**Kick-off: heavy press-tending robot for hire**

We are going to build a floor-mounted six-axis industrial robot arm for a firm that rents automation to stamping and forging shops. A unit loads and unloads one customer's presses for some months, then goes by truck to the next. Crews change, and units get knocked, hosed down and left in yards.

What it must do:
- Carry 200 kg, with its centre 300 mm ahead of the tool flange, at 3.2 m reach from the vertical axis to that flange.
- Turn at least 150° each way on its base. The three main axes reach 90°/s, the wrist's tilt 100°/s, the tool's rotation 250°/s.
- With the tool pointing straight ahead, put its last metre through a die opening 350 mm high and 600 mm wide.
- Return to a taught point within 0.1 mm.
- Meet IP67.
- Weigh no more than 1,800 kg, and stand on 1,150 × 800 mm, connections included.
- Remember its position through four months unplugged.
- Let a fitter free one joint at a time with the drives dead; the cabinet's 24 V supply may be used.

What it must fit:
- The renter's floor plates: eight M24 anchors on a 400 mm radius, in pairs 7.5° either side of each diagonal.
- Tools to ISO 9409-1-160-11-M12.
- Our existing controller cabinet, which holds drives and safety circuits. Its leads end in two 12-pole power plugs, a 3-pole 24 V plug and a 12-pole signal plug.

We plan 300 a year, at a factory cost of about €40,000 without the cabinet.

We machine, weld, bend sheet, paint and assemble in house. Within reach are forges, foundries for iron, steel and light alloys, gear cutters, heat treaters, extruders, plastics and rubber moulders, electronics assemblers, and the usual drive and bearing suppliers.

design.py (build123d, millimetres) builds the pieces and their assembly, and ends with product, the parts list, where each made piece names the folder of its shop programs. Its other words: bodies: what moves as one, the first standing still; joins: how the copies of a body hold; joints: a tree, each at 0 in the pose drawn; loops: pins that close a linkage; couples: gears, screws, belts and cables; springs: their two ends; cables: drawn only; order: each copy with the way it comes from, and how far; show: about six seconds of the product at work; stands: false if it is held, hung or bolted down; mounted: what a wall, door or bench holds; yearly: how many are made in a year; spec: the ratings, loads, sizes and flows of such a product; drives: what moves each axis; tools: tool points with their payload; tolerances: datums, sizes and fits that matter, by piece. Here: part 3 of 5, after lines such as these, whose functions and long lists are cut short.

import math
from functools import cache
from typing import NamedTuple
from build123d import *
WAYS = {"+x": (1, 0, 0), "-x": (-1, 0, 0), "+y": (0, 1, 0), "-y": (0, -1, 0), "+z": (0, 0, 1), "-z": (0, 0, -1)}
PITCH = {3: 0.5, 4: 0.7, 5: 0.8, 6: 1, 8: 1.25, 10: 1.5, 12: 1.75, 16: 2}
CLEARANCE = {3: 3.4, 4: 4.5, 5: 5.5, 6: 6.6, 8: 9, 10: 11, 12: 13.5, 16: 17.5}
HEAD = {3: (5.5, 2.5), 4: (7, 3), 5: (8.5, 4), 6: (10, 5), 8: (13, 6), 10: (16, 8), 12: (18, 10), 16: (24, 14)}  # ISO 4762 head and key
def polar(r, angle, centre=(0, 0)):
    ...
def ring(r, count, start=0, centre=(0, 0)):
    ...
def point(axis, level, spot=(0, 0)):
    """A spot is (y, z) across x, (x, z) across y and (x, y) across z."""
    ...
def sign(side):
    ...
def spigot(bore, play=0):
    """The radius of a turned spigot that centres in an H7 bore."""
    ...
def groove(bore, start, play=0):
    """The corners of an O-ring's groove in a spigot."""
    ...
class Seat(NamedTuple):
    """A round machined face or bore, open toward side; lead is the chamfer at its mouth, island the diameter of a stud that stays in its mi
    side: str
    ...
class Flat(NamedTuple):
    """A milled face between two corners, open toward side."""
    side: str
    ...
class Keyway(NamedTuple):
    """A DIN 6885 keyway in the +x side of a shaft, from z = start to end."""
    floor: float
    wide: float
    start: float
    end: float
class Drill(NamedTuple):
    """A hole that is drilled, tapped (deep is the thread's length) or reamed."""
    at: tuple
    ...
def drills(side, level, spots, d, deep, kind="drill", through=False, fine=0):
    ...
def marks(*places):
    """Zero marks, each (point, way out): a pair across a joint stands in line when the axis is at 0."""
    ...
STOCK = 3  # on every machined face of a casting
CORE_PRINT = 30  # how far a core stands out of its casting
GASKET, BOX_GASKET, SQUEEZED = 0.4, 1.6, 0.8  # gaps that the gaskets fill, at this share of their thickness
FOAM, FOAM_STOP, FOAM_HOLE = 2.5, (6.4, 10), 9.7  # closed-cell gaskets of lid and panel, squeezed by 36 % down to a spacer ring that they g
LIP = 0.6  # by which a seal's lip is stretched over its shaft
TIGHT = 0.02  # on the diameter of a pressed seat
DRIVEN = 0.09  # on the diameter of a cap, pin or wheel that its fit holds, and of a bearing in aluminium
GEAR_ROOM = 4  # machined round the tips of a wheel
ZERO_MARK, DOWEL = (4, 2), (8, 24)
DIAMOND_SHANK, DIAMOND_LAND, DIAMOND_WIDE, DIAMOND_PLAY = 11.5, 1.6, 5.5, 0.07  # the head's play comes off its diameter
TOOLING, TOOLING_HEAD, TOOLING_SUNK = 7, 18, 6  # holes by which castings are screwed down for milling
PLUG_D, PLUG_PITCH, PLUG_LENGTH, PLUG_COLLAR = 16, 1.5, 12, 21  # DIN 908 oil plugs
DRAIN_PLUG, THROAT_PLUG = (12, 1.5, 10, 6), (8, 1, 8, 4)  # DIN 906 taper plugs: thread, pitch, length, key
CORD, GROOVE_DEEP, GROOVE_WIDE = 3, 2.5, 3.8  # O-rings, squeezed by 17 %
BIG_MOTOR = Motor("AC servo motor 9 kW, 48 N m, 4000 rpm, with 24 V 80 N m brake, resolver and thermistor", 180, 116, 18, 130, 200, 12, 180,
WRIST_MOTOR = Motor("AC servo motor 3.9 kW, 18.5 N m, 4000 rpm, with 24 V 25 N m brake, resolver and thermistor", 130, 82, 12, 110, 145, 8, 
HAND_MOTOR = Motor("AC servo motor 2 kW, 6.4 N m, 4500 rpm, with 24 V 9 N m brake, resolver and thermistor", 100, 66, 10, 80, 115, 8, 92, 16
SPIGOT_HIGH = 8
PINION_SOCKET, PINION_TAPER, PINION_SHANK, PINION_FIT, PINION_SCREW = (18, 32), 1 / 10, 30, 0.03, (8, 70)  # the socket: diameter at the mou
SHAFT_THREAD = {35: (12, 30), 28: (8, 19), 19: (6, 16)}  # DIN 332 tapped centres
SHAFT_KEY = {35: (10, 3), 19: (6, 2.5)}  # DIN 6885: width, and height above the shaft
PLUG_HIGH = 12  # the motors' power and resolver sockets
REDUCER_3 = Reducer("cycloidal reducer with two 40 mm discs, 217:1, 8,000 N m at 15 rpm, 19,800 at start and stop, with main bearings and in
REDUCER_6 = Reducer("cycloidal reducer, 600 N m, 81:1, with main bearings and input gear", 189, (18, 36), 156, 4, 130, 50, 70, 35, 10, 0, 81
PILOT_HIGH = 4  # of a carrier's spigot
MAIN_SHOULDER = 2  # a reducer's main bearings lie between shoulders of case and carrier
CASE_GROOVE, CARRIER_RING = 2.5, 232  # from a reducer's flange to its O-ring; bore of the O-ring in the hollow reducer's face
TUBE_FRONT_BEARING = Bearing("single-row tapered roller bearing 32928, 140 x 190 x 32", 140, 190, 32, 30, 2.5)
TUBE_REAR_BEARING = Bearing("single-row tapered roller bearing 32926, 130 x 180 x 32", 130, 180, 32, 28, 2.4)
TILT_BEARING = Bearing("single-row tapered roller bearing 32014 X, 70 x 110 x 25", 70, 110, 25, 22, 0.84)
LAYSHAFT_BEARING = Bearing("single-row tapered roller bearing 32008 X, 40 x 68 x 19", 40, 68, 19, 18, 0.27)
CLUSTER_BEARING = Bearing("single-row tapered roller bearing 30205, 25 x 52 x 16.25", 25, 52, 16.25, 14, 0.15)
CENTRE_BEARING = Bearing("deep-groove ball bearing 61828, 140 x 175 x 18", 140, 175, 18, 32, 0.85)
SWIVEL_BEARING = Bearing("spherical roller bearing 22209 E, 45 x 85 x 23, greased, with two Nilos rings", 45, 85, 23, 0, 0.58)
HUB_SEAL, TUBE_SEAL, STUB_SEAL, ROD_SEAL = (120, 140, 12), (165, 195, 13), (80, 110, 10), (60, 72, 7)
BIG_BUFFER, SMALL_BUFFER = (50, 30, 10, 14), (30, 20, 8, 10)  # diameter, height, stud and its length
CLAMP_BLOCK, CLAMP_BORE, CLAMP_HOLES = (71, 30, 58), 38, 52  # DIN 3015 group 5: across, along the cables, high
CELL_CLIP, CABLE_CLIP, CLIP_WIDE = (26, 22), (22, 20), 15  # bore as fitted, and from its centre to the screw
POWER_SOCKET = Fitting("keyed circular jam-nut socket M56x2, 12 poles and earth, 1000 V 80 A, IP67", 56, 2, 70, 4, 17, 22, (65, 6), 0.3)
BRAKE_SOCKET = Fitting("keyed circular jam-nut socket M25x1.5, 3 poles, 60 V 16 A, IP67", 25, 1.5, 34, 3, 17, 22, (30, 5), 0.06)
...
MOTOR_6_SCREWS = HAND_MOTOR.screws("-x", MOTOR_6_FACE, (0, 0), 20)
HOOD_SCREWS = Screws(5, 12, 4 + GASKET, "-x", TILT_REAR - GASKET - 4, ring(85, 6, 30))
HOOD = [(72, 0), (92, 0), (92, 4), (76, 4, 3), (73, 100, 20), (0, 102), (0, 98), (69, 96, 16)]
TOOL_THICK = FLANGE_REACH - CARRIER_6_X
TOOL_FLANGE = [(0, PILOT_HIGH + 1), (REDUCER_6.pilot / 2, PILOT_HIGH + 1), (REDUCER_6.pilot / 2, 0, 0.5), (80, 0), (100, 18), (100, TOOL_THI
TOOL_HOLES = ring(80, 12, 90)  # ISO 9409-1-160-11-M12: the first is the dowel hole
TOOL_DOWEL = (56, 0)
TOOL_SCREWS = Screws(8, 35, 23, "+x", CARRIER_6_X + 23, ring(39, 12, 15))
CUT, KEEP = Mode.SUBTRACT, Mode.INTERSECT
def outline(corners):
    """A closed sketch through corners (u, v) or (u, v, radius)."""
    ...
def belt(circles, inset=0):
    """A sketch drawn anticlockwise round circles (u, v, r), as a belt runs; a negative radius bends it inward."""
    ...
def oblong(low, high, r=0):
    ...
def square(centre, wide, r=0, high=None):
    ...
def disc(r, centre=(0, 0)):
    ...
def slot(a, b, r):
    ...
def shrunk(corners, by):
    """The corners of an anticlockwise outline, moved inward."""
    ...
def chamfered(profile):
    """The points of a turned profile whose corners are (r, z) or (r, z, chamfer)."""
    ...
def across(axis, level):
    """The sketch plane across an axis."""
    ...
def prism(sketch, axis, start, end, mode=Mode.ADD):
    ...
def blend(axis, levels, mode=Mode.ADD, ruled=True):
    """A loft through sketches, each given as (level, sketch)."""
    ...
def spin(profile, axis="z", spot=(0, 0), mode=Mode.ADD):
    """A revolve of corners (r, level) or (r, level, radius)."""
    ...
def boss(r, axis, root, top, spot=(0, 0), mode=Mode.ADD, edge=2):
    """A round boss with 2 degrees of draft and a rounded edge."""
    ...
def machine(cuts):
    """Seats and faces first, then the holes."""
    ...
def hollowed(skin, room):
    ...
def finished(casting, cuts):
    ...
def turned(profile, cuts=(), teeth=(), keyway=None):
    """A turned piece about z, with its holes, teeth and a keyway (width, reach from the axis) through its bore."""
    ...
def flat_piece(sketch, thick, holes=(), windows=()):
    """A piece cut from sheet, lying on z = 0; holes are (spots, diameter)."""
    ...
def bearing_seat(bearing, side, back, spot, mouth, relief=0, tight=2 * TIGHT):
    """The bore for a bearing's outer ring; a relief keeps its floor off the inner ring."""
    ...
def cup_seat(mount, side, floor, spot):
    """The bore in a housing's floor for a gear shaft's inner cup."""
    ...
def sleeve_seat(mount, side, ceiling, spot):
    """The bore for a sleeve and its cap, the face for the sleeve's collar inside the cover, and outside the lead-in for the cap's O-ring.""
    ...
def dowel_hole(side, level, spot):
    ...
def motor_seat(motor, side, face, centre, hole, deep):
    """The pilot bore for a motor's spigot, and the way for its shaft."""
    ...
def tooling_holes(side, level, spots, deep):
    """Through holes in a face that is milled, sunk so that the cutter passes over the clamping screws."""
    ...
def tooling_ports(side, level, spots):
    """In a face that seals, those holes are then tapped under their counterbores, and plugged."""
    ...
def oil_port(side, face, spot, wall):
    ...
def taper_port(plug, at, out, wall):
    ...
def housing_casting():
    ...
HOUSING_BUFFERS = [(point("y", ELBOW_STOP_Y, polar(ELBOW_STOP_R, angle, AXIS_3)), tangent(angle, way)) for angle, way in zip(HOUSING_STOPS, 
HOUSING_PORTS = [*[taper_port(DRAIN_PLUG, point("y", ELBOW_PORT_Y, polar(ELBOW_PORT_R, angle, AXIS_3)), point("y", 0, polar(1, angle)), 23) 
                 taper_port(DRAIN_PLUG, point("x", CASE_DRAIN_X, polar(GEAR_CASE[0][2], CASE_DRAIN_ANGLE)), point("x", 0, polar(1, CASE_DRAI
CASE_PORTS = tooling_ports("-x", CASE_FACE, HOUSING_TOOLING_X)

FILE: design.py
HOUSING_CUTS = [
    Flat("-x", CASE_FACE, (-200, -200), (380, 200)), *bearing_seat(TUBE_REAR_BEARING, "-x", REAR_SEAT, (0, 0), CASE_FLOOR),
    *[cut for mount, spot in SHAFTS_4 for cut in cup_seat(mount, "-x", CASE_FLOOR, spot)], *COVER_SCREWS.tapped(), *drills("-x", CASE_FACE, COVER_DOWELS, 8, 13, "ream", True),
    Seat("+x", HOUSING_NOSE, (0, 0), 212, 10), Seat("+x", TUBE_SEAL_X, (0, 0), TUBE_SEAL[1], HOUSING_NOSE - TUBE_SEAL_X, 1), *bearing_seat(TUBE_FRONT_BEARING, "+x", FRONT_SEAT, (0, 0), TUBE_SEAL_X),
    *marks(((HOUSING_NOSE - 8, 0, SYNC_TAB[0][1]), WAYS["-z"]), (point("y", ELBOW_STOP_Y - 10, polar(HOUSING_STOP[0] + 11, ZERO_3_ANGLE, AXIS_3)), WAYS["-y"])),
    Seat("+x", MOTOR_4_FACE, MOTOR_4_AT, 2 * WRIST_MOTOR.corner + 4, 20), *motor_seat(WRIST_MOTOR, "+x", MOTOR_4_FACE, MOTOR_4_AT, PINION_HOLE, MOTOR_SETBACK - 2), *MOTOR_4_SCREWS.tapped(),
    Seat("-y", ELBOW_FACE, AXIS_3, 338, 6), Seat("-y", ELBOW_FACE + ELBOW_BORE, AXIS_3, REDUCER_3.case, ELBOW_BORE, 1), *RING_3_SCREWS.tapped(),
    Flat("+y", MOTOR_3_FACE, (-100, AXIS_3[1] - 100), (100, AXIS_3[1] + 93), STOCK + 0.5), *motor_seat(BIG_MOTOR, "+y", MOTOR_3_FACE, AXIS_3, 80, 31), *MOTOR_3_SCREWS.tapped(),
    *[hole for side in ("-y", "+y") for hole in drills(side, sign(side) * RAIL_PAD_Y, RAIL_PADS, 12, RAIL_PAD_Y - RAIL_Y[0], "tap", True)], *drills("-y", SIDE_PAD_Y, SIDE_PAD_HOLES, 8, 12, "tap"),
    *HOUSING_CLAMP_SCREWS.tapped(14), *LOOP_SCREW.tapped(), *HOUSING_PORTS, *[Drill(at, out, SMALL_BUFFER[2], HOUSING_STOP[2], "tap", True) for at, out in HOUSING_BUFFERS],
    *tooling_holes("-x", CASE_FACE, HOUSING_TOOLING_X, 55), *CASE_PORTS,
    *drills("-y", GUSSET_Y[0], HOUSING_TOOLING_Y[:2], TOOLING, GUSSET_Y[1] - GUSSET_Y[0], through=True), *tooling_holes("-y", ELBOW_FACE, HOUSING_TOOLING_Y[2:], 77)]


def make_arm_housing():
    return finished(housing_casting(), HOUSING_CUTS)


@cache
def gear_cover_room():
    with BuildPart() as room:
        blend("x", [(COVER_FACE + CORE_PRINT, belt(GEAR_CASE, CASE_RIM + 2)), (COVER_FACE + STOCK, belt(GEAR_CASE, CASE_RIM)), (COVER_CEILING - 2, belt(GEAR_CASE, CASE_RIM + 2)), (COVER_BACK + 11, belt(GEAR_CASE, 62))])
        boss(82, "x", COVER_BACK, COVER_CEILING - 6, mode=CUT)
        for mount, spot in SHAFTS_4:
            boss(mount.sleeve / 2 + 8, "x", COVER_BACK, COVER_CEILING - SLEEVE_COLLAR + STOCK, spot, CUT, 0)
        for spot in BLACK_CAP_SCREWS.spots:
            boss(10, "x", COVER_BACK, COVER_BACK + 20, spot, CUT)
        boss(57, "x", COVER_CEILING, COVER_BACK - CORE_PRINT, edge=0)
    return room.part


@cache
def gear_cover_skin():
    with BuildPart() as skin:
        blend("x", [(x, belt(GEAR_CASE, inset)) for x, inset in COVER_LEVELS])
        blend("x", [(x, oblong((-half, -reach), (half, -110 - half), 3)) for x, reach, half in COVER_FIN])
    return skin.part


@cache
def gear_cover_casting():
    return hollowed(gear_cover_skin(), gear_cover_room())


GEAR_COVER_CUTS = [
    Flat("+x", COVER_FACE, (-200, -200), (380, 200)), Seat("+x", REAR_SEAL_X, (0, 0), HUB_SEAL[1], COVER_CEILING - 6 - REAR_SEAL_X, 1), Seat("+x", COVER_BACK - 1, (0, 0), 126, REAR_SEAL_X - COVER_BACK + 1),
    *[cut for mount, spot in SHAFTS_4 for cut in sleeve_seat(mount, "+x", COVER_CEILING, spot)], *drills("+x", COVER_FACE, COVER_DOWELS, 8, 13, "ream"),
    Flat("-x", COVER_BACK, (-200, -200), (380, 200)), *COVER_SCREWS.seats(17, 50), *COVER_SCREWS.clear(), *BLACK_CAP_SCREWS.tapped(), *drills("-x", COVER_BACK, [COVER_PLUG], PLUG_D, 16, "tap", True, PLUG_PITCH)]


def make_gear_cover():
    return finished(gear_cover_casting(), GEAR_COVER_CUTS)


# ---------------------------------------------------------------- tube extension and wrist


def extension_profile(stock):
    """From the socket's floor, out along the seam's bevel and the blend to the flange, and back along the bore."""
    socket, flange, bore, collar = TUBE_SPIGOT[0] / 2 - stock, TUBE_END - TUBE_FLANGE - stock, TUBE_R - TUBE_WALL - 1, TUBE_END - TUBE_FLANGE - 7
    floor, lip, bends = TUBE_SPIGOT[1], TUBE_MOUTH[0] / 2 + 2, [(TUBE_ROOT_R, TUBE_BLEND[0] - TUBE_SEAM), (TUBE_R, TUBE_BLEND[1] - TUBE_SEAM)]
    pilot = [(bore - 4, TUBE_END + 5 + stock), (spigot(WRIST_PILOT) + stock, TUBE_END + 5 + stock, 1), (spigot(WRIST_PILOT) + stock, TUBE_END + stock)]
    corners = chamfered([(lip, floor - stock), (socket, floor - stock), (socket, -stock), (TUBE_SPIGOT[0] / 2 + 1, -stock), (TUBE_ROOT_R, WELD_BEVEL - stock), *bends, (TUBE_R, collar - 8), (TUBE_R + 3, collar), (TUBE_R + 3, flange),
                         (FLANGE_R + stock, flange), (FLANGE_R + stock, TUBE_END + stock, 1), *pilot[::-1], (bore - 4, collar), (bore + 1, collar - 30), (bore + 1, floor + 30), (lip, floor + 5)])
    return [(*corner, TUBE_BLEND[2]) if corner in bends else corner for corner in corners]


def extension(stock):
    along, long, wide = TUBE_PAD
    with BuildPart() as piece:
        spin(extension_profile(stock))
        blend("x", [(-TUBE_R + 5, slot((0, along - (long - wide) / 2), (0, along + (long - wide) / 2), wide / 2 + 2)), (-TUBE_R - 4, slot((0, along - (long - wide) / 2), (0, along + (long - wide) / 2), wide / 2))])
    return piece.part


EXTENSION_CUTS = [*tooling_holes("+z", TUBE_END, WRIST_SCREWS.spots[::2], TUBE_FLANGE), *drills("+z", TUBE_END, WRIST_SCREWS.spots, CLEARANCE[12], TUBE_FLANGE, through=True),
                  *dowel_hole("+z", TUBE_END, WRIST_DOWEL), *drills("-x", -TUBE_R - 4, [(0, z) for z in TUBE_PAD_HOLES], 6, 8, "tap"),
                  *[Drill((-math.sqrt(FLANGE_R ** 2 - 62 ** 2) - 3, math.copysign(62, y), TUBE_END - TUBE_FLANGE + 11), (-1, 0, 0), 6, 8, "tap") for y in FLANGE_PAD_HOLES]]


def make_tube_extension():
    return finished(extension(0), EXTENSION_CUTS)


def make_tube_seam():
    """The weld metal that fills the groove between shaft and extension."""
    root = (TUBE_SPIGOT[0] + TIGHT) / 2
    return turned([(root, -ROOT_GAP), (TUBE_ROOT_R, -ROOT_GAP - WELD_BEVEL), (TUBE_ROOT_R, WELD_BEVEL), (TUBE_SPIGOT[0] / 2 + 1, 0), (root, 0)])


def field(x, floor):
    """A shallow cast recess in a near side."""
    blend("y", [(floor, square((x, 0), FIELD[0] - 2, 3, FIELD[1] - 2)), (floor - 6, square((x, 0), FIELD[0] + 2, 5, FIELD[1] + 2))], CUT)


def neck(wall, rows):
    blend("x", [(x, oblong((y0 + wall, z0 + wall), (y1 - wall, z1 - wall), r - wall)) for x, y0, y1, z0, z1, r in rows], ruled=False)


@cache
def wrist_casting():
    with BuildPart() as room:
        neck(NECK_WALL, NECK)
        prism(oblong((WRIST_FACE + NECK_FLANGE, GEAR_CHEEK), (-100, FAR_CHEEK)), "z", -200, 200, KEEP)
        prism(disc(THROAT + NECK_WALL), "y", -200, 200, CUT)
        prism(disc(WRIST_MOTOR.corner - 2, MOTOR_5_AT), "y", -120, MOTOR_5_FACE + STOCK, CUT)
        prism(disc(CLUSTER_MOUNT.boss - 2, CLUSTER_5_AT), "y", -120, MOTOR_5_FACE - 1, CUT)
    with BuildPart() as casting:
        neck(0, NECK)
        prism(square((0, 0), 2 * FLANGE_R, NECK[0][-1]), "x", WRIST_FACE - STOCK, NECK[0][0])
        field(*NECK_FIELD)
        prism(disc(THROAT), "y", -200, 200, CUT)
        blend("y", [(GEAR_FACE - STOCK, belt(OVAL, -OVAL_RIM)), (GEAR_CHEEK - 8, belt(OVAL, -OVAL_RIM)), (GEAR_CHEEK, belt(OVAL, 6 - OVAL_RIM))])
        blend("y", [(FAR_CHEEK, belt(FAR_OVAL, 6)), (FAR_CHEEK + 8, belt(FAR_OVAL)), (FAR_FACE + STOCK, belt(FAR_OVAL))])
        for spot in WRIST_TOOLING_Y:
            prism(disc(TOOLING_BOSS_R, spot), "y", GEAR_FACE - STOCK, GEAR_CHEEK - 1)
        boss(80, "y", GEAR_CHEEK - 1, GEAR_CHEEK + 4)
        boss(LAYSHAFT_MOUNT.boss, "y", GEAR_CHEEK - 1, GEAR_CHEEK + 16, LAYSHAFT_5_AT, edge=6)
        add(room.part, mode=CUT)
        prism(belt(OVAL, OVAL_ROOM), "y", -170, GEAR_FLOOR, CUT)
        prism(belt(FAR_OVAL, FAR_ROOM), "y", FAR_FLOOR, FAR_TOP, CUT)
        prism(disc(FAR_OVAL[1][2] - FAR_ROOM - 0.5, MOTOR_5_AT), "y", 0, FAR_TOP, CUT)
        prism(disc(70), "y", FAR_FLOOR - 1, STUB_FACE + STOCK)
        prism(disc(NECK_MOUTH), "x", WRIST_FACE - 10, WRIST_FACE + 40, CUT)
        prism(disc(60), "y", -130, -80, CUT)
        prism(disc(39), "y", 100, 150, CUT)
    return casting.part


THROAT_PORTS = [taper_port(THROAT_PLUG, (-math.sqrt(THROAT ** 2 - (abs(z) + 4) ** 2), y, z), WAYS["+x"], NECK_WALL + 2) for y, z in WRIST_TOOLING_X]
CHEEK_PORTS = tooling_ports("-y", GEAR_FACE, WRIST_TOOLING_Y)
WRIST_CUTS = [
    Flat("-y", GEAR_FACE, (-480, -160), (160, 160)), Seat("-y", GEAR_FLOOR + HUB_SEAL[2], (0, 0), HUB_SEAL[1], HUB_SEAL[2], 1), Seat("-y", GEAR_CHEEK + 5, (0, 0), 126, 6),
    Seat("-y", GEAR_FLOOR - 1, (0, 0), 2 * (OUTPUT_TEETH.tip + GEAR_ROOM), GEAR_FLOOR - GEAR_FACE), *[cut for mount, spot in SHAFTS_5 for cut in cup_seat(mount, "-y", GEAR_FLOOR, spot)],
    *OVAL_SCREWS.tapped(), *drills("-y", GEAR_FACE, OVAL_DOWELS[1:], 8, 12, "ream"),
    Flat("+y", FAR_FACE, (-490, -140), (140, 140)), Seat("+y", STUB_FACE, (0, 0), 144, 6), Seat("+y", FAR_CHEEK - 1, (0, 0), STUB_PILOT, STUB_FACE - FAR_CHEEK + 1, 1), *STUB_SCREWS.tapped(STUB_FACE - FAR_CHEEK), *FAR_SCREWS.tapped(),
    Seat("+y", MOTOR_5_FACE, MOTOR_5_AT, 2 * WRIST_MOTOR.corner - 2, 6), *motor_seat(WRIST_MOTOR, "+y", MOTOR_5_FACE, MOTOR_5_AT, PINION_HOLE, MOTOR_SETBACK - 2), *MOTOR_5_SCREWS.tapped(),
    Seat("-x", WRIST_FACE, (0, 0), 240, 6), Seat("-x", WRIST_FACE + 6, (0, 0), WRIST_PILOT, 6, 1), *WRIST_SCREWS.tapped(), *dowel_hole("-x", WRIST_FACE, WRIST_DOWEL),
    *FAR_CLIP_SCREW.tapped(FAR_FLOOR - FAR_CHEEK), *marks(((OVAL[0][2] + OVAL_RIM, GEAR_FLOOR - 4, 0), WAYS["+x"])),
    *tooling_holes("-y", GEAR_FACE, WRIST_TOOLING_Y, GEAR_CHEEK - GEAR_FACE), *CHEEK_PORTS, *drills("+x", -THROAT + 6, WRIST_TOOLING_X, TOOLING, 18, through=True), *THROAT_PORTS]


def make_wrist_housing():
    return finished(wrist_casting(), WRIST_CUTS)

@cache
def oval_room():
    with BuildPart() as room:
        blend("y", [(GEAR_FACE + CORE_PRINT, belt(OVAL, OVAL_ROOM + 1)), (GEAR_FACE + STOCK, belt(OVAL, OVAL_ROOM - 1.5)), (OVAL_CEILING - 1, belt(OVAL, OVAL_ROOM + 0.5)), (OVAL_CEILING - 2, belt(OVAL, OVAL_ROOM + 8)), (OVAL_TOP + 10, belt(OVAL_CREST))])
        boss(TILT_CAP / 2 + 3, "y", OVAL_TOP, OVAL_CEILING - 2.5, mode=CUT, edge=0)
        for mount, spot in SHAFTS_5:
            boss(mount.sleeve / 2 + 8, "y", OVAL_TOP, OVAL_CEILING - SLEEVE_COLLAR + STOCK, spot, CUT, 0)
        for spot, _ in OVAL_PLUGS:
            boss(18, "y", OVAL_TOP, OVAL_CEILING - 3, spot, CUT, 0)
        for spot in OVAL_PAD_HOLES:
            boss(OVAL_PAD_BOSS[0], "y", OVAL_TOP, OVAL_TOP + OVAL_PAD_BOSS[1], spot, CUT)
        for d, spot in ((TILT_BEARING.od - 10, (0, 0)), (LAYSHAFT_MOUNT.sleeve, LAYSHAFT_5_AT)):
            boss(d / 2 - STOCK - 2, "y", OVAL_CEILING + 2, OVAL_TOP - 15, spot, edge=0)
    return room.part


@cache
def oval_skin():
    with BuildPart() as skin:
        blend("y", [(GEAR_FACE + STOCK, belt(OVAL, -OVAL_COVER)), (OVAL_EDGE + 4, belt(OVAL, 1.2 - OVAL_COVER)), (OVAL_EDGE, belt(OVAL, 4 - OVAL_COVER)), (OVAL_TOP, belt(OVAL_CREST))])
        spin([(0, OVAL_EDGE), (100, OVAL_EDGE - 8), (69, OVAL_TOP - 0.5), (0, OVAL_TOP - 0.5)], "y")
        field(OVAL_FIELD[0], OVAL_TOP + OVAL_FIELD[1])
    return skin.part


@cache
def oval_casting():
    return hollowed(oval_skin(), oval_room())


OVAL_CUTS = [
    Flat("+y", GEAR_FACE, (-480, -160), (160, 160)),
    *[Seat("+y", OVAL_CEILING, spot, 2 * (OUTPUT_TEETH.tip + GEAR_ROOM), GEAR_FACE - OVAL_CEILING + 1) for spot in ((0, 0), LAYSHAFT_5_AT)],
    *bearing_seat(TILT_BEARING, "+y", OVAL_CEILING - TILT_BEARING.wide, (0, 0), OVAL_CEILING - 2.5, tight=DRIVEN), Seat("+y", OVAL_TOP - 1, (0, 0), TILT_BEARING.od - 10, CAP_TOP - 11),
    *[cut for mount, spot in SHAFTS_5 for cut in sleeve_seat(mount, "+y", OVAL_CEILING, spot)],
    Seat("-y", OVAL_TOP + CAP_THICK, (0, 0), TILT_CAP, CAP_THICK + 0.5, 0.8), *OVAL_SCREWS.seats(22, 24), *OVAL_SCREWS.clear(),
    *[Seat("-y", OVAL_SCREWS.level, spot, 18, 24) for spot in OVAL_DOWELS], *drills("-y", OVAL_SCREWS.level, OVAL_DOWELS, 8, OVAL_SCREWS.grip, "ream", True),
    *[cut for spot, y in OVAL_PLUGS for cut in oil_port("-y", y, spot, OVAL_CEILING - y)], *drills("-y", OVAL_TOP, OVAL_PAD_HOLES, 6, 6, "tap")]


def make_oval_cover():
    return finished(oval_casting(), OVAL_CUTS)


@cache
def cable_cover_skin():
    face = FAR_FACE + GASKET
    with BuildPart() as skin:
        blend("y", [(face - STOCK, belt(FAR_OVAL)), (face + 9, belt(FAR_OVAL, 0.5)), (face + 10, belt(FAR_OVAL, 14)), (FAR_TOP - 10, belt(FAR_OVAL, 18)), (FAR_TOP, belt(FAR_OVAL, 40))])
    return skin.part


@cache
def cable_cover_room():
    with BuildPart() as room:
        blend("y", [(FAR_FACE - CORE_PRINT, belt(FAR_OVAL, FAR_ROOM + 3)), (FAR_FACE + GASKET - STOCK, belt(FAR_OVAL, FAR_ROOM + 1)), (FAR_FACE + 10, belt(FAR_OVAL, 16 + FAR_WALL)),
                    (FAR_TOP - 14, belt(FAR_OVAL, 18 + FAR_WALL)), (FAR_TOP - FAR_WALL, belt(FAR_OVAL, 42))])
    return room.part


@cache
def cable_cover_casting():
    return hollowed(cable_cover_skin(), cable_cover_room())


CABLE_COVER_CUTS = [Flat("-y", FAR_FACE + GASKET, (-490, -140), (140, 140)), *FAR_SCREWS.seats(12, 8), *FAR_SCREWS.clear()]


def make_cable_cover():
    return finished(cable_cover_casting(), CABLE_COVER_CUTS)


@cache
def tilt_casting():
    with BuildPart() as casting:
        spin(TILT, "x")
        boss(TILT_BOSS - 4, "y", -45, TILT_FACE - STOCK, edge=0)
        boss(TILT_BOSS - 2, "y", 45, TILT_FAR_FACE + STOCK, edge=0)
        spin(TILT_ROOM, "x", mode=CUT)
        prism(disc(TILT_BOSS - 6), "y", TILT_FACE, TILT_PAD_Y)
        spin([(0, 50), (46, 50), (46, STUB_SEAT + STOCK), (TILT_BEARING.od / 2 - STOCK, STUB_SEAT + STOCK), (TILT_BEARING.od / 2 - STOCK, 130), (0, 130)], "y", mode=CUT)
    return casting.part


TILT_PORTS = [taper_port(DRAIN_PLUG, (TILT_PORT_X, 0, sign(side) * TILT[-2][0]), WAYS[side], 22) for side in ("+z", "-z")]
TILT_CUTS = [
    Seat("+x", TILT_FRONT, (0, 0), 200, 6), Seat("+x", TILT_FRONT - 22, (0, 0), REDUCER_6.case, 22, 1), *RING_6_SCREWS.tapped(),
    Seat("-x", TILT_REAR, (0, 0), 192, 6), Seat("-x", MOTOR_6_FACE, (0, 0), 128, 6), *motor_seat(HAND_MOTOR, "-x", MOTOR_6_FACE, (0, 0), 56, 24), *MOTOR_6_SCREWS.tapped(), *HOOD_SCREWS.tapped(),
    Seat("-y", TILT_FACE, (0, 0), 134, 6), Seat("-y", TILT_FACE + 6, (0, 0), TILT_PILOT, 6, 1), *OUTPUT_SCREWS.tapped(),
    Seat("+y", TILT_FAR_FACE, (0, 0), 138, 6), *bearing_seat(TILT_BEARING, "+y", STUB_SEAT, (0, 0), TILT_FAR_FACE), *TILT_PORTS,
    *dowel_hole("-y", TILT_FACE + 6, OUTPUT_DOWEL), *marks(*[((TILT_FRONT - 8, sign(side) * TILT[-2][0], 0), WAYS[side]) for side in ("-y", "+y")])]


def make_tilting_body():
    return finished(tilt_casting(), TILT_CUTS)


# ---------------------------------------------------------------- turned pieces and gears


def round_holes(screws, level, side="+z"):
    """A screw set's clearance holes in a turned piece."""
    return drills(side, level, screws.spots, CLEARANCE[screws.d], screws.grip, through=True)


def cap_profile(d):
    return [(0, 0), ((d + DRIVEN) / 2, 0, 0.6), ((d + DRIVEN) / 2, CAP_THICK, 1), (0, CAP_THICK)]


def pinion_shaft(axis):
    """The first wheel's seat, a plain shaft just under the pinion's roots, and the pinion."""
    pinion, journal, long, seat = PINION_TEETH[axis], (CLUSTER_BEARING.bore + TIGHT) / 2, CLUSTER_BEARING.wide, (FIRST_SEAT + WHEEL_FIT[FIRST_SEAT]) / 2
    return [(0, -long), (journal, -long, 0.8), (journal, 0.5), (seat, 0.5, 0.3), (seat, FIRST_HUB), (CLUSTER_SHAFT / 2, FIRST_HUB), (CLUSTER_SHAFT / 2, pinion.start),
            (pinion.tip, pinion.start), (pinion.tip, pinion.end), (journal, pinion.end), (journal, pinion.end + long, 0.8), (0, pinion.end + long)]


def layshaft(axis):
    """The pinion, and beside it the seat of the wheel."""
    pinion, journal, wide, seat, long = LAY_PINION_TEETH[axis], (LAYSHAFT_BEARING.bore + TIGHT) / 2, LAYSHAFT_BEARING.wide, (LAY_SEAT[axis] + WHEEL_FIT[LAY_SEAT[axis]]) / 2, PINION_TEETH[axis].end
    return [(0, -wide), (journal, -wide, 1), (journal, 0), (24, 0), (24, pinion.start), (pinion.tip, pinion.start), (pinion.tip, pinion.end), (seat, pinion.end), (seat, long - 0.5, 0.5),
            (journal, long - 0.5), (journal, long + wide, 1), (0, long + wide)]


def lay_wheel(axis):
    wheel, bore, start, end = LAY_WHEEL_TEETH[axis], LAY_SEAT[axis] / 2, LAY_PINION_TEETH[axis].end, PINION_TEETH[axis].end
    return [(bore, start, 1), (LAY_HUB / 2, start), (LAY_HUB / 2 + 2, wheel.start), (wheel.tip, wheel.start), (wheel.tip, wheel.end), (LAY_HUB / 2 + 2, wheel.end), (LAY_HUB / 2, end), (bore, end, 0.5)]


def pocket(size, wheel):
    """The ring that is milled out of a wheel between hub and rim."""
    inner, outer, floor = size
    return Seat("+z", floor, (0, 0), outer, wheel.end - floor, island=inner)


def lightened(size, wheel):
    """A wheel's pocket, and the holes round its hub by which it is screwed down, and drawn off its shaft."""
    return [pocket(size, wheel), *drills("+z", wheel.end, ring(size[0] / 2 - 6.5, 6, 30), TOOLING, wheel.end - wheel.start, through=True)]


def sleeve_profile(mount):
    """Its collar bears on the cover's inside; the cup lies in its bore, the cap in its thread."""
    bore, outer, collar, wide = mount.seat / 2, (mount.sleeve + DRIVEN) / 2, mount.sleeve / 2 + 4, mount.bearing.wide
    relief = [(mount.sleeve / 2 - 0.5, SLEEVE_COLLAR + z) for z in (0, 3)]
    return [(bore, 1, 0.5), (collar, 1), (collar, SLEEVE_COLLAR), *relief, (outer, SLEEVE_COLLAR + 3), (outer, SLEEVE_LONG, 0.8), (mount.thread / 2, SLEEVE_LONG), (mount.thread / 2, wide + 1), (bore, wide + 1)]


def shaft_cap(mount):
    """A threaded cap: its rim presses on a bearing's cup, its head on the shim."""
    r, wide, head, under = mount.thread / 2, mount.bearing.wide, spigot(mount.sleeve, CAP_PLAY), CAP_TOP - CAP_HEAD
    return [(0, wide + 2), (r - 6, wide + 2), (r - 5, wide), (r, wide, 0.8), (r, under - CAP_RELIEF), (r - 1.2, under - CAP_RELIEF), (r - 1.2, under), (head, under, 0.3), *groove(mount.sleeve, CAP_GROOVE, CAP_PLAY),
            (head, CAP_TOP, 0.3), (0, CAP_TOP)]


PIN_WRENCH = drills("+z", CAP_TOP, ring(CAP_HOLES / 2, 2), 5, 6)
SLEEVE_CUTS = round_holes(SLEEVE_SCREWS, SLEEVE_SCREWS.grip)
CAN_CAP_CUTS = round_holes(CAP_SCREWS, CAP_SCREWS.grip)
GUIDE_CUTS = round_holes(GUIDE_SCREWS, GUIDE_THICK)
ROD_CUTS = drills("-z", 0, PISTON_SCREWS.spots, PISTON_SCREWS.d, 26, "tap")
ROD_PIN_CUTS = [Seat("-z", PIN_SCREW_SUNK, (0, 0), 20, PIN_SCREW_SUNK), *drills("-z", PIN_SCREW_SUNK, [(0, 0)], CLEARANCE[PIN_SCREW.d], PIN_SCREW.grip, through=True)]
PIN_BUSH_CUTS = drills("+z", PIN_BUSH_END, [(0, 0)], PIN_SCREW.d, PIN_BUSH_END - PIN_LONG - 2, "tap", True)
PISTON_CUTS = round_holes(PISTON_SCREWS, ROD_REAR - PISTON_REAR)
BLACK_CAP_CUTS = round_holes(BLACK_CAP_SCREWS, BLACK_CAP_SCREWS.grip)
STUB_CUTS = round_holes(STUB_SCREWS, -STUB_SCREWS.grip, "-z")
WHEEL_4_KEY_Z = (WHEEL_4_X - 2 - WHEEL_4_KEY[3], WHEEL_4_X - 2)
TUBE_CUTS = [Keyway(WHEEL_4_SEAT / 2 - WHEEL_4_KEY[2], WHEEL_4_KEY[0], *WHEEL_4_KEY_Z), *marks(((0, -TUBE_ROOT_R, HOUSING_NOSE + 12), WAYS["-y"]))]
LAY_KEY_Z = {axis: (PINION_TEETH[axis].end - 1.5 - key[3], PINION_TEETH[axis].end - 1.5) for axis, key in LAY_KEY.items()}
LAYSHAFT_CUTS = {axis: [Keyway(LAY_SEAT[axis] / 2 - key[2], key[0], *LAY_KEY_Z[axis])] for axis, key in LAY_KEY.items()}
PINION_SHAFT_CUTS = [Keyway(FIRST_SEAT / 2 - FIRST_KEY[2], FIRST_KEY[0], *FIRST_KEY_Z)]
WHEEL_4_CUTS, LAY_WHEEL_CUTS = lightened(WHEEL_4_POCKET, WHEEL_4_TEETH), {4: [], 5: lightened(LAY_WHEEL_POCKET, LAY_WHEEL_TEETH[5])}
OUTPUT_CUTS = [pocket(OUTPUT_POCKET, OUTPUT_TEETH), *round_holes(OUTPUT_SCREWS, OUTPUT_SCREWS.grip), *dowel_hole("-z", OUTPUT_GEAR[0][1], OUTPUT_DOWEL)]
TOOL_CUTS = [*[Seat("+z", TOOL_SCREWS.grip, spot, 15, TOOL_THICK - 8 - TOOL_SCREWS.grip) for spot in TOOL_SCREWS.spots], *round_holes(TOOL_SCREWS, TOOL_SCREWS.grip),
             *drills("+z", TOOL_THICK, TOOL_HOLES[1:], 12, 18, "tap"), *drills("+z", TOOL_THICK, TOOL_HOLES[:1], 12, 15, "ream"), *dowel_hole("-z", 0, TOOL_DOWEL), *marks(((100, 0, 26), WAYS["+x"]))]
HOOD_CUTS = round_holes(HOOD_SCREWS, HOOD[2][1])
MOTOR_PINION_CUTS = [Drill((0, 0, MOTOR_PINION_TEETH.end), WAYS["+z"], CLEARANCE[PINION_SCREW[0]], MOTOR_PINION_TEETH.end - MOTOR_PINION[0][1], through=True)]
PINION_1_KEYWAY = (SHAFT_KEY[BIG_MOTOR.shaft][0], BIG_MOTOR.shaft / 2 + SHAFT_KEY[BIG_MOTOR.shaft][1] + 0.3)
WHEEL_4_KEYWAY = (WHEEL_4_KEY[0], TUBE_CUTS[0].floor + WHEEL_4_KEY[1] + 0.3)
FIRST_KEYWAY = (FIRST_KEY[0], PINION_SHAFT_CUTS[0].floor + FIRST_KEY[1] + 0.3)
LAY_KEYWAY = {axis: (key[0], LAYSHAFT_CUTS[axis][0].floor + key[1] + 0.3) for axis, key in LAY_KEY.items()}


def make_cable_sleeve():
    return turned(SLEEVE, SLEEVE_CUTS)


def make_stop_pin():
    return turned(STOP_PIN)


def make_pinion_1():
    return turned(PINION_1, teeth=[PINION_1_TEETH], keyway=PINION_1_KEYWAY)


def make_trunnion_cap():
    return turned(cap_profile(EAR_CAP))


def make_balancer_cap():
    return turned(CAN_CAP, CAN_CAP_CUTS)


def make_rod_guide():
    return turned(GUIDE, GUIDE_CUTS)


def make_piston_rod():
    return turned(ROD, ROD_CUTS)


def make_piston():
    return turned(PISTON, PISTON_CUTS)


def make_rod_pin():
    return turned(ROD_PIN, ROD_PIN_CUTS)


def make_pin_bush():
    return turned(PIN_BUSH, PIN_BUSH_CUTS)


def make_tube_shaft():
    return turned(TUBE_SHAFT, TUBE_CUTS)


def make_wheel_4():
    return turned(WHEEL_4, WHEEL_4_CUTS, [WHEEL_4_TEETH], WHEEL_4_KEYWAY)


def make_first_wheel():
    return turned(FIRST_WHEEL, teeth=[FIRST_WHEEL_TEETH], keyway=FIRST_KEYWAY)


def make_pinion_shaft(axis):
    return turned(pinion_shaft(axis), PINION_SHAFT_CUTS, [PINION_TEETH[axis]])


def make_motor_pinion():
    return turned(MOTOR_PINION, MOTOR_PINION_CUTS, [MOTOR_PINION_TEETH])


def make_layshaft(axis):
    return turned(layshaft(axis), LAYSHAFT_CUTS[axis], [LAY_PINION_TEETH[axis]])


def make_lay_wheel(axis):
    return turned(lay_wheel(axis), LAY_WHEEL_CUTS[axis], [LAY_WHEEL_TEETH[axis]], LAY_KEYWAY[axis])


def make_output_gear():
    return turned(OUTPUT_GEAR, OUTPUT_CUTS, [OUTPUT_TEETH])


def make_black_cap():
    return turned(BLACK_CAP, BLACK_CAP_CUTS)


def make_tilt_cap():
    return turned(cap_profile(TILT_CAP))


def make_shaft_cap(mount):
    return turned(shaft_cap(mount), PIN_WRENCH)


def make_shaft_sleeve(mount):
    return turned(sleeve_profile(mount))


def make_cable_stub():
    return turned(STUB, STUB_CUTS)


def make_tool_flange():
    return turned(TOOL_FLANGE, TOOL_CUTS)


def make_motor_hood():
    with BuildPart() as hood:
        spin(HOOD)
        machine(HOOD_CUTS)
    return hood.part


EYE_OUTLINE = [(ROD_SHOULDER - EYE_X + 3, -EYE_NECK + 3, 3), (-math.sqrt((EYE_R + 20) ** 2 - (EYE_NECK + 20) ** 2), -EYE_NECK - 20, -20), (0, 0, EYE_R),
               (-math.sqrt((EYE_R + 20) ** 2 - (EYE_NECK + 20) ** 2), EYE_NECK + 20, -20), (ROD_SHOULDER - EYE_X + 3, EYE_NECK - 3, 3)]
EYE_OUTLINE = [(u - 1.5 * (r < 0), v, r) for u, v, r in EYE_OUTLINE]
EYE_CUTS = [Seat("+z", -SWIVEL_BEARING.wide / 2, (0, 0), SWIVEL_BEARING.od - 2 * TIGHT, (EYE_THICK + SWIVEL_BEARING.wide) / 2, 1), Seat("+z", -EYE_THICK / 2, (0, 0), SWIVEL_BEARING.od - 9, EYE_THICK),
            *[hole for side in ("+y", "-y") for hole in drills(side, sign(side) * EYE_NECK, [(ROD_LOCK_X - EYE_X, 0)], ROD_LOCK[0], ROD_LOCK[1] + 5, "tap")],
            *drills("-x", ROD_SHOULDER - EYE_X, [(0, 0)], ROD_THREAD[0], ROD_THREAD[2] + 4, "tap", fine=ROD_THREAD[1])]


def make_rod_eye():
    with BuildPart() as eye:
        prism(belt(EYE_OUTLINE), "z", -EYE_THICK / 2, EYE_THICK / 2)
        machine(EYE_CUTS)
    return eye.part


def spring(size):
    return turned([(size["outer"] / 2 - size["wire"], 0), (size["outer"] / 2, 0), (size["outer"] / 2, size["fitted_length"]), (size["outer"] / 2 - size["wire"], size["fitted_length"])])


def make_outer_spring():
    return spring(OUTER_SPRING)


def make_inner_spring():
    return spring(INNER_SPRING)


# ---------------------------------------------------------------- pieces cut from sheet


def screw_holes(screws):
    return screws.spots, CLEARANCE[screws.d]


def flipped(spots):
    """Spots as a piece sees them whose z points to +y or -x."""
    return [(u, -v) for u, v in spots]


def flatted(r, centre=(0, 0)):
    """A round with a flat toward +x, which keeps a socket from turning."""
    angle = math.degrees(math.acos(1 - FITTING_FLAT / r))
    ends = [Vector(polar(r, a, centre)) for a in (angle, 180, -angle)]
    return Face(Wire([Edge.make_three_point_arc(*ends), Edge.make_line(ends[2], ends[0])]))


STAY_CUTS = drills("+z", STAY_THICK, [(STAY_CLAMP, s * CLAMP_HOLES / 2) for s in (-1, 1)], 6, STAY_THICK, "tap", True)

CAN_LID_CUTS = drills("+z", LID_THICK, CAP_SCREWS.spots, 6, LID_THICK, "tap", True) + drills("+z", LID_THICK, [(0, 0)], LID_THREAD[0], LID_THICK, "tap", True, LID_THREAD[1])


def make_bottom_plate():
    return flat_piece(outline(BOTTOM_PLATE), SHEET, [screw_holes(BOTTOM_SCREWS), screw_holes(BASE_HOLDER_SCREWS)])


def make_box_lid():
    return flat_piece(outline(LID_PLAN), SHEET, [screw_holes(LID_SCREWS)])


def make_lid_gasket():
    edge = shrunk(BOX_PLAN, STOCK)
    return flat_piece(outline(edge), FOAM, [(LID_SCREWS.spots, FOAM_HOLE)], [outline(shrunk(edge, BOX_RIM))])


def make_box_gasket():
    (y0, z0), (y1, z1) = REAR_WINDOW
    return flat_piece(oblong((y0 - 55, z0 - 18), (y1 + 55, z1 + 18), 12), BOX_GASKET / SQUEEZED, [screw_holes(BOX_SCREWS)], [oblong(*REAR_WINDOW, 15)])


def make_connector_panel():
    sockets = [flatted(socket.d / 2 + 0.3, spot) for socket, spot in (*[(POWER_SOCKET, spot) for spot in POWER_AT], (SIGNAL_SOCKET, SIGNAL_AT), (BRAKE_SOCKET, BRAKE_SOCKET_AT))]
    return flat_piece(oblong(*PANEL, 8), SHEET, [screw_holes(PANEL_SCREWS), (BUTTONS, BUTTON.d + 0.3)], sockets)


def make_panel_gasket():
    return flat_piece(oblong(*PANEL, 8), FOAM, [(PANEL_SCREWS.spots, FOAM_HOLE)], [oblong(*BOX_WINDOW, 15)])


def make_balancer_lid():
    return finished(flat_piece(disc(LID_R), LID_THICK, [screw_holes(CAN_SCREWS)]), CAN_LID_CUTS)


def make_harness_stay():
    return finished(flat_piece(outline(STAY), STAY_THICK, [(STAY_HOLES, CLEARANCE[STAY_SCREWS.d])], [square(STAY_WINDOW[:2], 2 * STAY_WINDOW[2], 8)]), STAY_CUTS)


def make_cable_gasket():
    return flat_piece(belt(FAR_OVAL), GASKET / SQUEEZED, [screw_holes(FAR_SCREWS)], [belt(FAR_OVAL, FAR_ROOM)])


def make_hood_gasket():
    return flat_piece(disc(HOOD[1][0]), GASKET / SQUEEZED, [screw_holes(HOOD_SCREWS), ([(0, 0)], 2 * TILT_ROOM[1][0])])


def make_measuring_board():
    return flat_piece(square((0, 0), MEASURING_BOARD[0], 0, MEASURING_BOARD[1]), BOARD, [(board_holes(MEASURING_BOARD), 3.2)])


def make_brake_board():
    return flat_piece(square((0, 0), BRAKE_BOARD[0], 0, BRAKE_BOARD[1]), BOARD, [(board_holes(BRAKE_BOARD), 3.2)])


# ---------------------------------------------------------------- standard parts


def hexagon(across_flats):
    return outline(ring(across_flats / math.sqrt(3), 6))


def sleeve(inner, outer, start, end):
    """A plain ring between two radii."""
    return turned([(inner, start), (outer, start), (outer, end), (inner, end)])


@cache
def make_screw(d, length):
    head, key = HEAD[d]
    with BuildPart() as screw:
        spin(chamfered([(0, -length), (d / 2, -length, d / 12), (d / 2, 0), (head / 2, 0), (head / 2, d, d / 12), (0, d)]))
        prism(hexagon(key), "z", 0.45 * d, d, CUT)
    return screw.part


def make_plug():
    with BuildPart() as plug:
        spin(chamfered([(0, -PLUG_LENGTH), (PLUG_D / 2, -PLUG_LENGTH, 1), (PLUG_D / 2, 0), (PLUG_COLLAR / 2, 0), (PLUG_COLLAR / 2, 3, 0.5), (0, 3)]))
        prism(hexagon(8), "z", -4.5, 3, CUT)
    return plug.part


def make_taper_plug(size):
    d, _, long, key = size
    with BuildPart() as plug:
        spin(chamfered([(0, -long), (d / 2, -long, 0.8), (d / 2, 0), (0, 0)]))
        prism(hexagon(key), "z", -long / 2, 0, CUT)
    return plug.part


def make_dowel(size=DOWEL, cuts=()):
    d, long = size
    return turned([(0, 0), (d / 2, 0, 1), (d / 2, long, 1), (0, long)], cuts)


def make_diamond_pin():
    """Its shank stands on z = 0, and its head is relieved toward +x and -x."""
    d, long = DOWEL
    r, land = (d - DIAMOND_PLAY) / 2, DIAMOND_LAND / 2
    with BuildPart() as pin:
        spin(chamfered([(0, 0), ((d + TIGHT) / 2, 0, 1), ((d + TIGHT) / 2, DIAMOND_SHANK), (r, DIAMOND_SHANK), (r, long, 1), (0, long)]))
        for way in (-1, 1):
            flanks = [(way * land, -d / 2), (way * land, -math.sqrt(r ** 2 - land ** 2)), (way * DIAMOND_WIDE / 2, 0), (way * land, math.sqrt(r ** 2 - land ** 2)), (way * land, d / 2)]
            prism(outline([*flanks, (way * d, d / 2), (way * d, -d / 2)]), "z", DIAMOND_SHANK, long, CUT)
    return pin.part


PULL_CUTS = drills("-z", 0, [(0, 0)], *PULL_THREAD, "tap")


def make_set_screw():
    """Its brass tip lies on z = 0."""
    d, long = ROD_LOCK
    with BuildPart() as screw:
        spin(chamfered([(0, 0), (0.35 * d, 0), (0.35 * d, 1.5), (d / 2, 1.5, 0.5), (d / 2, long, 0.5), (0, long)]))
        prism(hexagon(d / 2), "z", long - d / 2, long, CUT)
    return screw.part


def make_foam_stop():
    return sleeve(FOAM_STOP[0] / 2, FOAM_STOP[1] / 2, 0, BOX_GASKET)


def make_shim(size):
    return sleeve(size[0] / 2 + 0.05, size[1] / 2 - 0.1, 0, size[2])


def make_cap_shim(mount):
    return make_shim(mount.shim)


def make_o_ring(bore):
    with BuildPart() as piece:
        Torus((bore + CORD) / 2, CORD / 2)
    return piece.part


def make_key(key, floor, span):
    with BuildPart() as piece:
        prism(slot((0, span[0] + key[0] / 2), (0, span[1] - key[0] / 2), key[0] / 2), "x", floor, floor + key[1])
    return piece.part


def make_lock_nut():
    thread, _, od, wide = LOCK_NUT
    with BuildPart() as nut:
        spin(chamfered([(thread / 2, 0), (od / 2, 0, 4), (od / 2, wide, 1), (thread / 2, wide)]))
        for spot in ring(od / 2, 4):
            prism(square(spot, 12), "z", 0, wide, CUT)
    return nut.part


def make_seal(size):
    """A radial lip seal, its air side on z = 0."""
    inner, outer, wide = size[0] / 2, size[1] / 2, size[2]
    return turned([(inner + 1.2, 0), (outer, 0), (outer, wide), (outer - 2, wide), (outer - 2, 2), (inner + 2.5, 2), (inner + 2.5, 0.8 * wide), (inner + 0.5, 0.8 * wide),
                   (inner - LIP, 0.75 * wide), (inner - LIP, 0.5 * wide), (inner + 1.2, 0.35 * wide)])


def make_buffer(size):
    d, high, stud, long = size
    return turned([(0, -long), (stud / 2, -long, 1), (stud / 2, 0), (d / 2, 0), (d / 2, 3), (0.42 * d, high, 2), (0, high)])


def raceway(bearing, z, outer):
    """Radius of a taper roller bearing's raceway at z from the outer ring's back."""
    section = (bearing.od - bearing.bore) / 2
    return bearing.bore / 2 + section * (0.66 if outer else 0.24) + z / bearing.wide * section * (0.26 if outer else 0.2)


@cache
def make_cup(bearing):
    wide = 0.78 * bearing.wide
    return turned([(raceway(bearing, 0, True) + 0.03, 0), (bearing.od / 2, 0, 1), (bearing.od / 2, wide), (raceway(bearing, wide, True) + 0.03, wide)])


@cache
def make_cone(bearing):
    """The inner ring with its rollers."""
    wide = bearing.wide
    low, high = 0.14 * wide, 0.76 * wide
    ends = [Vector((raceway(bearing, z, True) + raceway(bearing, z, False) - 0.3) / 2, 0, z) for z in (low, high)]
    way = ends[1] - ends[0]
    radii = [(raceway(bearing, z, True) - raceway(bearing, z, False) + 0.3) / 2 * way.Z / way.length for z in (low, high)]
    with BuildPart() as cone:
        spin(chamfered([(bearing.bore / 2, 0.06 * wide), (raceway(bearing, 0.06 * wide, False), 0.06 * wide), (raceway(bearing, 0.86 * wide, False), 0.86 * wide), (ends[1].X, 0.86 * wide), (ends[1].X, wide), (bearing.bore / 2, wide, 1)]))
        with PolarLocations(0, bearing.rollers, 5):
            add(Solid.make_cone(*radii, way.length, Plane(ends[0], x_dir=(0, 1, 0), z_dir=way)))
    return cone.part


def make_swivel_ring(outer):
    """A ring of a spherical roller bearing; the inner one carries the rollers."""
    bore, od, half = SWIVEL_BEARING.bore / 2, SWIVEL_BEARING.od / 2, SWIVEL_BEARING.wide / 2
    if outer:
        return turned([(od - 6.5, -half), (od, -half, 1), (od, half, 1), (od - 6.5, half), (od - 5, 3), (od - 5, -3)])
    return turned([(bore, -half, 1), (bore + 5, -half), (bore + 6, 1 - half), (od - 6.4, 1 - half), (od - 5.03, -3), (od - 5.03, 3), (od - 6.4, half - 1), (bore + 6, half - 1), (bore + 5, half), (bore, half, 1)])


def make_centre_ring(outer):
    """A ring of the centre gear's ball bearing; the inner one carries the balls."""
    bore, od, wide = CENTRE_BEARING.bore / 2, CENTRE_BEARING.od / 2, CENTRE_BEARING.wide
    pitch, ball = (bore + od) / 2, 0.28 * (od - bore)
    with BuildPart() as piece:
        spin(chamfered([(pitch + 0.7 * ball, 0), (od, 0, 1), (od, wide, 1), (pitch + 0.7 * ball, wide)] if outer else [(bore, 0, 1), (pitch - 0.7 * ball, 0), (pitch - 0.7 * ball, wide), (bore, wide, 1)]))
        with Locations((0, 0, wide / 2)):
            if outer:
                Torus(pitch, ball + 0.02, mode=CUT)
            else:
                with PolarLocations(pitch, CENTRE_BEARING.rollers, 5):
                    Sphere(ball)
    return piece.part


def make_clamp():
    """A two-part harness clamp, its back on z = 0 and its bore along y."""
    wide, long, high = CLAMP_BLOCK
    with BuildPart() as clamp:
        prism(square((0, high / 2), wide, 3, high), "y", -long / 2, long / 2)
        prism(disc(CLAMP_BORE / 2, (0, high / 2)), "y", -long, long, CUT)
        machine(drills("+z", high, ring(CLAMP_HOLES / 2, 2), CLEARANCE[6], high, through=True))
    return clamp.part


def holder_holes(holder):
    return drills("-z", 0, holder.holes, 8, 15, "tap")


def make_holder(holder):
    """Its foot lies on z = 0, and its bore runs along y."""
    wide, long, high = holder.size
    with BuildPart() as clamp:
        prism(square((0, high / 2), wide, 5, high), "y", -long / 2, long / 2)
        prism(disc(holder.bore / 2, (0, holder.centre)), "y", -long, long, CUT)
        machine(holder_holes(holder))
    return clamp.part


def make_clip(size):
    """A rubber-lined P-clip: its tab lies on z = 0 round the screw, its bore runs along y."""
    bore, tab = size
    centre = (-tab, bore / 2 + 2)
    with BuildPart() as clip:
        prism(disc(bore / 2 + 1.9, centre), "y", -CLIP_WIDE / 2, CLIP_WIDE / 2)
        prism(oblong((-tab, 0), (8, 2)), "y", -CLIP_WIDE / 2, CLIP_WIDE / 2)
        prism(disc(bore / 2, centre), "y", -CLIP_WIDE, CLIP_WIDE, CUT)
        machine(drills("+z", 2, [(0, 0)], CLEARANCE[6], 2, through=True))
    return clip.part


def make_grommet():
    """A split rubber block that seals the motor cables in the box's front wall."""
    (y0, z0), (y1, z1) = GROMMET_WINDOW
    holes = [*cable_holes(GROMMET_HOLES), ([EARTH_HOLE], EARTH_LEAD)]
    with BuildPart() as grommet:
        prism(oblong((y0 - 1, z0 - 1), (y1 + 1, z1 + 1), 11), "z", 0, BOX_WALL)
        prism(oblong(*REAR_WINDOW, 15), "z", BOX_WALL, BOX_WALL + GROMMET_BLOCK)
        extrude([disc(d / 2, spot) for spots, d in holes for spot in spots], BOX_WALL + GROMMET_BLOCK, dir=(0, 0, 1), mode=CUT)
    return grommet.part


def make_tube_grommet(size):
    """A split rubber plug that holds the wrist's four cables at one end of the tube."""
    return flat_piece(disc(size[1] / 2), GROMMET_LONG, cable_holes(LANES))


def cable_holes(spots):
    return [([spot], CABLE_SIZES[axis][which]) for (axis, which), spot in spots.items()]


def make_lug():
    """A crimped ring terminal: its ring lies on z = 0, its lead leaves along +x."""
    with BuildPart() as lug:
        prism(belt([(0, 0, 6), (13, 0, 2)]), "z", 0, LUG_THICK)
        prism(disc(LUG_BARREL / 2, (0, LUG_BARREL / 2 + 0.1)), "x", 12, LUG_LONG)
        prism(disc(3.2), "z", 0, LUG_THICK, CUT)
    return lug.part


def make_cell():
    return turned([(0, -CELL[1] / 2), (CELL[0] / 2, -CELL[1] / 2, 1), (CELL[0] / 2, CELL[1] / 2, 1), (0, CELL[1] / 2)])


def make_fitting(unit):
    """A flush push button, or a socket with a key in its mouth."""
    r, seat = unit.d / 2, SEALING_RING * SQUEEZED
    with BuildPart() as piece:
        prism(disc(r - FITTING_FLAT - 0.5), "z", -unit.back, -FITTING_THREAD)
        prism(flatted(r) if unit.mouth else disc(r), "z", -FITTING_THREAD, seat)
        spin(chamfered([(0, seat), (unit.flange / 2, seat), (unit.flange / 2, seat + unit.thick, 0.6), (0, seat + unit.thick)]))
        if unit.mouth:
            spin([(r - 3, seat), (r, seat), (r, unit.mouth), (r - 3, unit.mouth)])
            prism(square((0, r - 3), 3), "z", seat, unit.mouth)
        else:
            prism(disc(r - 2), "z", seat, seat + unit.thick + 0.3)
    return piece.part


def make_fitting_ring(unit):
    return sleeve(unit.d / 2, unit.flange / 2, 0, SEALING_RING)


def make_fitting_nut(unit):
    with BuildPart() as nut:
        prism(hexagon(unit.nut[0]), "z", -SHEET - unit.nut[1], -SHEET)
        prism(disc(unit.d / 2), "z", -SHEET - unit.nut[1], -SHEET, CUT)
    return nut.part


# ---------------------------------------------------------------- servo motors


def motor_sockets(motor):
    """Spots of the power and the resolver socket on the end cap."""
    return [(s * 0.17 * motor.body, 0) for s in (-1, 1)]


def motor_bore(motor):
    return 0.44 * motor.body


def journal(motor):
    return motor.shaft / 2 + 2


@cache
def make_motor_housing(motor):
    z, bore, seat = motor.z, motor_bore(motor), journal(motor) + 0.09 * motor.body
    with BuildPart() as housing:
        prism(square((0, 0), motor.square) & disc(motor.corner), "z", -motor.plate, 0)
        prism(outline([(*spot, 6) for spot in ring(motor.body / 2 / math.cos(math.pi / 8), 8, 22.5)]), "z", z(0.8), -motor.plate)
        spin([(0, z(1)), (0.47 * motor.body, z(1), 8), (0.48 * motor.body, z(0.8)), (0, z(0.8))])
        spin(chamfered([(0, 0), *groove(motor.spigot, 0)[1:], (spigot(motor.spigot), SPIGOT_HIGH, 0.5), (0, SPIGOT_HIGH)]))
        for spot, r in zip(motor_sockets(motor), (0.12, 0.09)):
            prism(disc(r * motor.body, spot), "z", z(1) - PLUG_HIGH, z(1))
        spin([(0, SPIGOT_HIGH), (motor.shaft / 2 + 0.5, SPIGOT_HIGH), (motor.shaft / 2 + 0.5, -3), (seat, -3), (seat, z(0.1)), (bore, z(0.1)), (bore, z(0.6)), (seat, z(0.6)), (seat, z(0.66)),
              (bore - 2, z(0.66)), (bore - 2, z(0.82)), (0.25 * motor.body, z(0.82)), (0.25 * motor.body, z(0.95)), (0, z(0.95))], mode=CUT)
        machine(drills("+z", 0, ring(motor.holes / 2, 4, 45), CLEARANCE[motor.screw], motor.plate, through=True))
    return housing.part


def make_motor_stator(motor):
    z, bore, gap = motor.z, motor_bore(motor), 0.27 * motor.body
    return turned([(gap + 3, z(0.58), 3), (bore - 4, z(0.58), 3), (bore - 4, z(0.51)), (bore, z(0.51)), (bore, z(0.19)), (bore - 4, z(0.19)), (bore - 4, z(0.12), 3),
                   (gap + 3, z(0.12), 3), (gap + 3, z(0.19)), (gap, z(0.19)), (gap, z(0.51)), (gap + 3, z(0.51))])


def rotor_holes(motor):
    return drills("+z", motor.reach - (0 if motor.shaft in SHAFT_KEY else PINION_SOCKET[1]), [(0, 0)], *SHAFT_THREAD[motor.shaft], "tap")


def make_motor_rotor(motor):
    z, r, magnets = motor.z, journal(motor) - 0.02, 0.27 * motor.body - 1
    with BuildPart() as rotor:
        spin(chamfered([(0, z(0.93)), (r, z(0.93)), (r, z(0.51)), (magnets, z(0.51)), (magnets, z(0.19)), (r, z(0.19)), (r, -4), (motor.shaft / 2, -4), (motor.shaft / 2, motor.reach, 1), (0, motor.reach)]))
        if motor.shaft in SHAFT_KEY:
            wide, high = SHAFT_KEY[motor.shaft]
            prism(slot((0, max(0.3 * motor.reach, SPIGOT_HIGH + 1) + wide / 2), (0, motor.reach - 2 - wide / 2), wide / 2), "x", motor.shaft / 2 - 3, motor.shaft / 2 + high)
        else:
            mouth, floor = PINION_SOCKET[0] / 2, motor.reach - PINION_SOCKET[1]
            spin([(0, floor), (mouth - PINION_TAPER * PINION_SOCKET[1] / 2, floor), (mouth, motor.reach), (0, motor.reach)], mode=CUT)
        machine(rotor_holes(motor))
    return rotor.part


def make_motor_bearing(motor):
    return sleeve(journal(motor), journal(motor) + 0.09 * motor.body, 0, 0.06 * motor.length)


def make_motor_brake(motor):
    """Magnet body, armature and friction disc."""
    z, outer, inner = motor.z, motor_bore(motor) - 2, journal(motor) + 0.5
    return turned([(inner, z(0.8)), (outer - 4, z(0.8)), (outer - 4, z(0.78)), (outer - 12, z(0.78)), (outer - 12, z(0.76)), (outer, z(0.76)), (outer, z(0.66) - 1), (inner, z(0.66) - 1)])


def make_motor_resolver(motor):
    return sleeve(journal(motor) + 0.4, 0.25 * motor.body, motor.z(0.92), motor.z(0.84))


def motor_bearings(motor):
    return [Location((0, 0, motor.z(0.06) - 3)), Location((0, 0, motor.z(0.66)))]


# ---------------------------------------------------------------- cycloidal reducers


def stations(gear):
    """Along a reducer: the ends of the output flange, first bearing, discs and second bearing."""
    return [round(share * gear.length) + gear.wider * (share > 0.5) for share in (0.3, 0.39, 0.69, 0.8)]


def pin_ring(gear):
    return gear.carrier / 2 + 5


def posts(gear):
    return ring(gear.cranks, 3, 60), 0.085 * gear.carrier


def make_reducer_case(gear, screws, centre=(0, 0)):
    (low, high), r, (_, first, discs, end), seat = gear.flange_z, spigot(gear.case), stations(gear), pin_ring(gear) + MAIN_SHOULDER
    spots = [(u - centre[0], v - centre[1]) for u, v in screws.spots]
    with BuildPart() as case:
        spin(chamfered([(seat, gear.case_z), (r, gear.case_z, 1.5), (r, low), (gear.flange / 2, low, 1), (gear.flange / 2, high, 1), (r, high), *groove(gear.case, high + CASE_GROOVE), (r, end, 1), (seat, end),
                        (seat, discs + 0.5), (pin_ring(gear), discs + 0.5), (pin_ring(gear), first - 0.5), (seat, first - 0.5)]))
        machine(drills("-z", low, spots, CLEARANCE[screws.d], high - low, through=True))
        if screws.grip < high - low:
            extrude([across("z", low) * slot(spot, tuple(1.2 * c for c in spot), 15) for spot in spots], high - low - screws.grip, dir=(0, 0, 1), mode=CUT)
    return case.part


def make_reducer_carrier(gear, screws, spots, dowel):
    flange, first, discs, second = stations(gear)
    inner, seat = gear.bore / 2 or gear.sun + 1, 0.43 * gear.carrier + 4
    floor = [(inner, -PILOT_HIGH)] if gear.bore else [(inner, flange), (0, flange), (0, -PILOT_HIGH)]
    with BuildPart() as carrier:
        spin(chamfered([*floor, (spigot(gear.pilot), -PILOT_HIGH, 0.5), (spigot(gear.pilot), 0), (gear.carrier / 2, 0, 1), (gear.carrier / 2, flange), (seat, flange), (seat, first), (inner, first)]))
        if gear.bore:
            spin([((CARRIER_RING + CORD + way * GROOVE_WIDE) / 2, z) for way, z in ((-1, 0), (1, 0), (1, GROOVE_DEEP), (-1, GROOVE_DEEP))], mode=CUT)
        spin([(inner, discs), (seat, discs), (seat, discs + first - flange), (seat + 2 * MAIN_SHOULDER, discs + first - flange), (seat + 2 * MAIN_SHOULDER, second), (inner, second)])
        for spot in posts(gear)[0]:
            prism(disc(posts(gear)[1], spot), "z", first, discs)
        for spot in ring(gear.cranks, 3):
            prism(disc(0.05 * gear.carrier, spot), "z", flange, second, CUT)
        machine(carrier_holes(screws, spots) + dowel_hole("-z", 0, dowel))
    return carrier.part


def carrier_holes(screws, spots):
    return drills("-z", 0, spots, screws.d, screws.length - screws.grip + 1.5 * PITCH[screws.d], "tap")


def make_reducer_disc(gear):
    """A lobed cycloid disc, round the posts and crankshafts."""
    _, first, discs, _ = stations(gear)
    r, lobe = pin_ring(gear) - 0.5, 0.008 * gear.carrier
    edge = Edge.make_spline([Vector(polar(r - lobe * (1 - math.cos(math.pi * k / 2)), 360 * k / 156)) for k in range(156)], periodic=True)
    holes = [(posts(gear)[0], 2 * posts(gear)[1] + 3), (ring(gear.cranks, 3), 0.1 * gear.carrier), ([(0, 0)], gear.bore + 6 if gear.bore else 2 * gear.sun + 6)]
    return flat_piece(Face(Wire([edge])), (discs - first) / 2 - 0.5, holes)


def make_reducer_crank(gear):
    """A crankshaft with its spur wheel."""
    flange, _, _, second = stations(gear)
    r, wheel = 0.05 * gear.carrier, gear.cranks - gear.sun - 0.5
    return turned([(0, flange), (r, flange), (r, second + 2), (wheel, second + 2), (wheel, round(0.94 * gear.length) + gear.wider), (0, round(0.94 * gear.length) + gear.wider)])
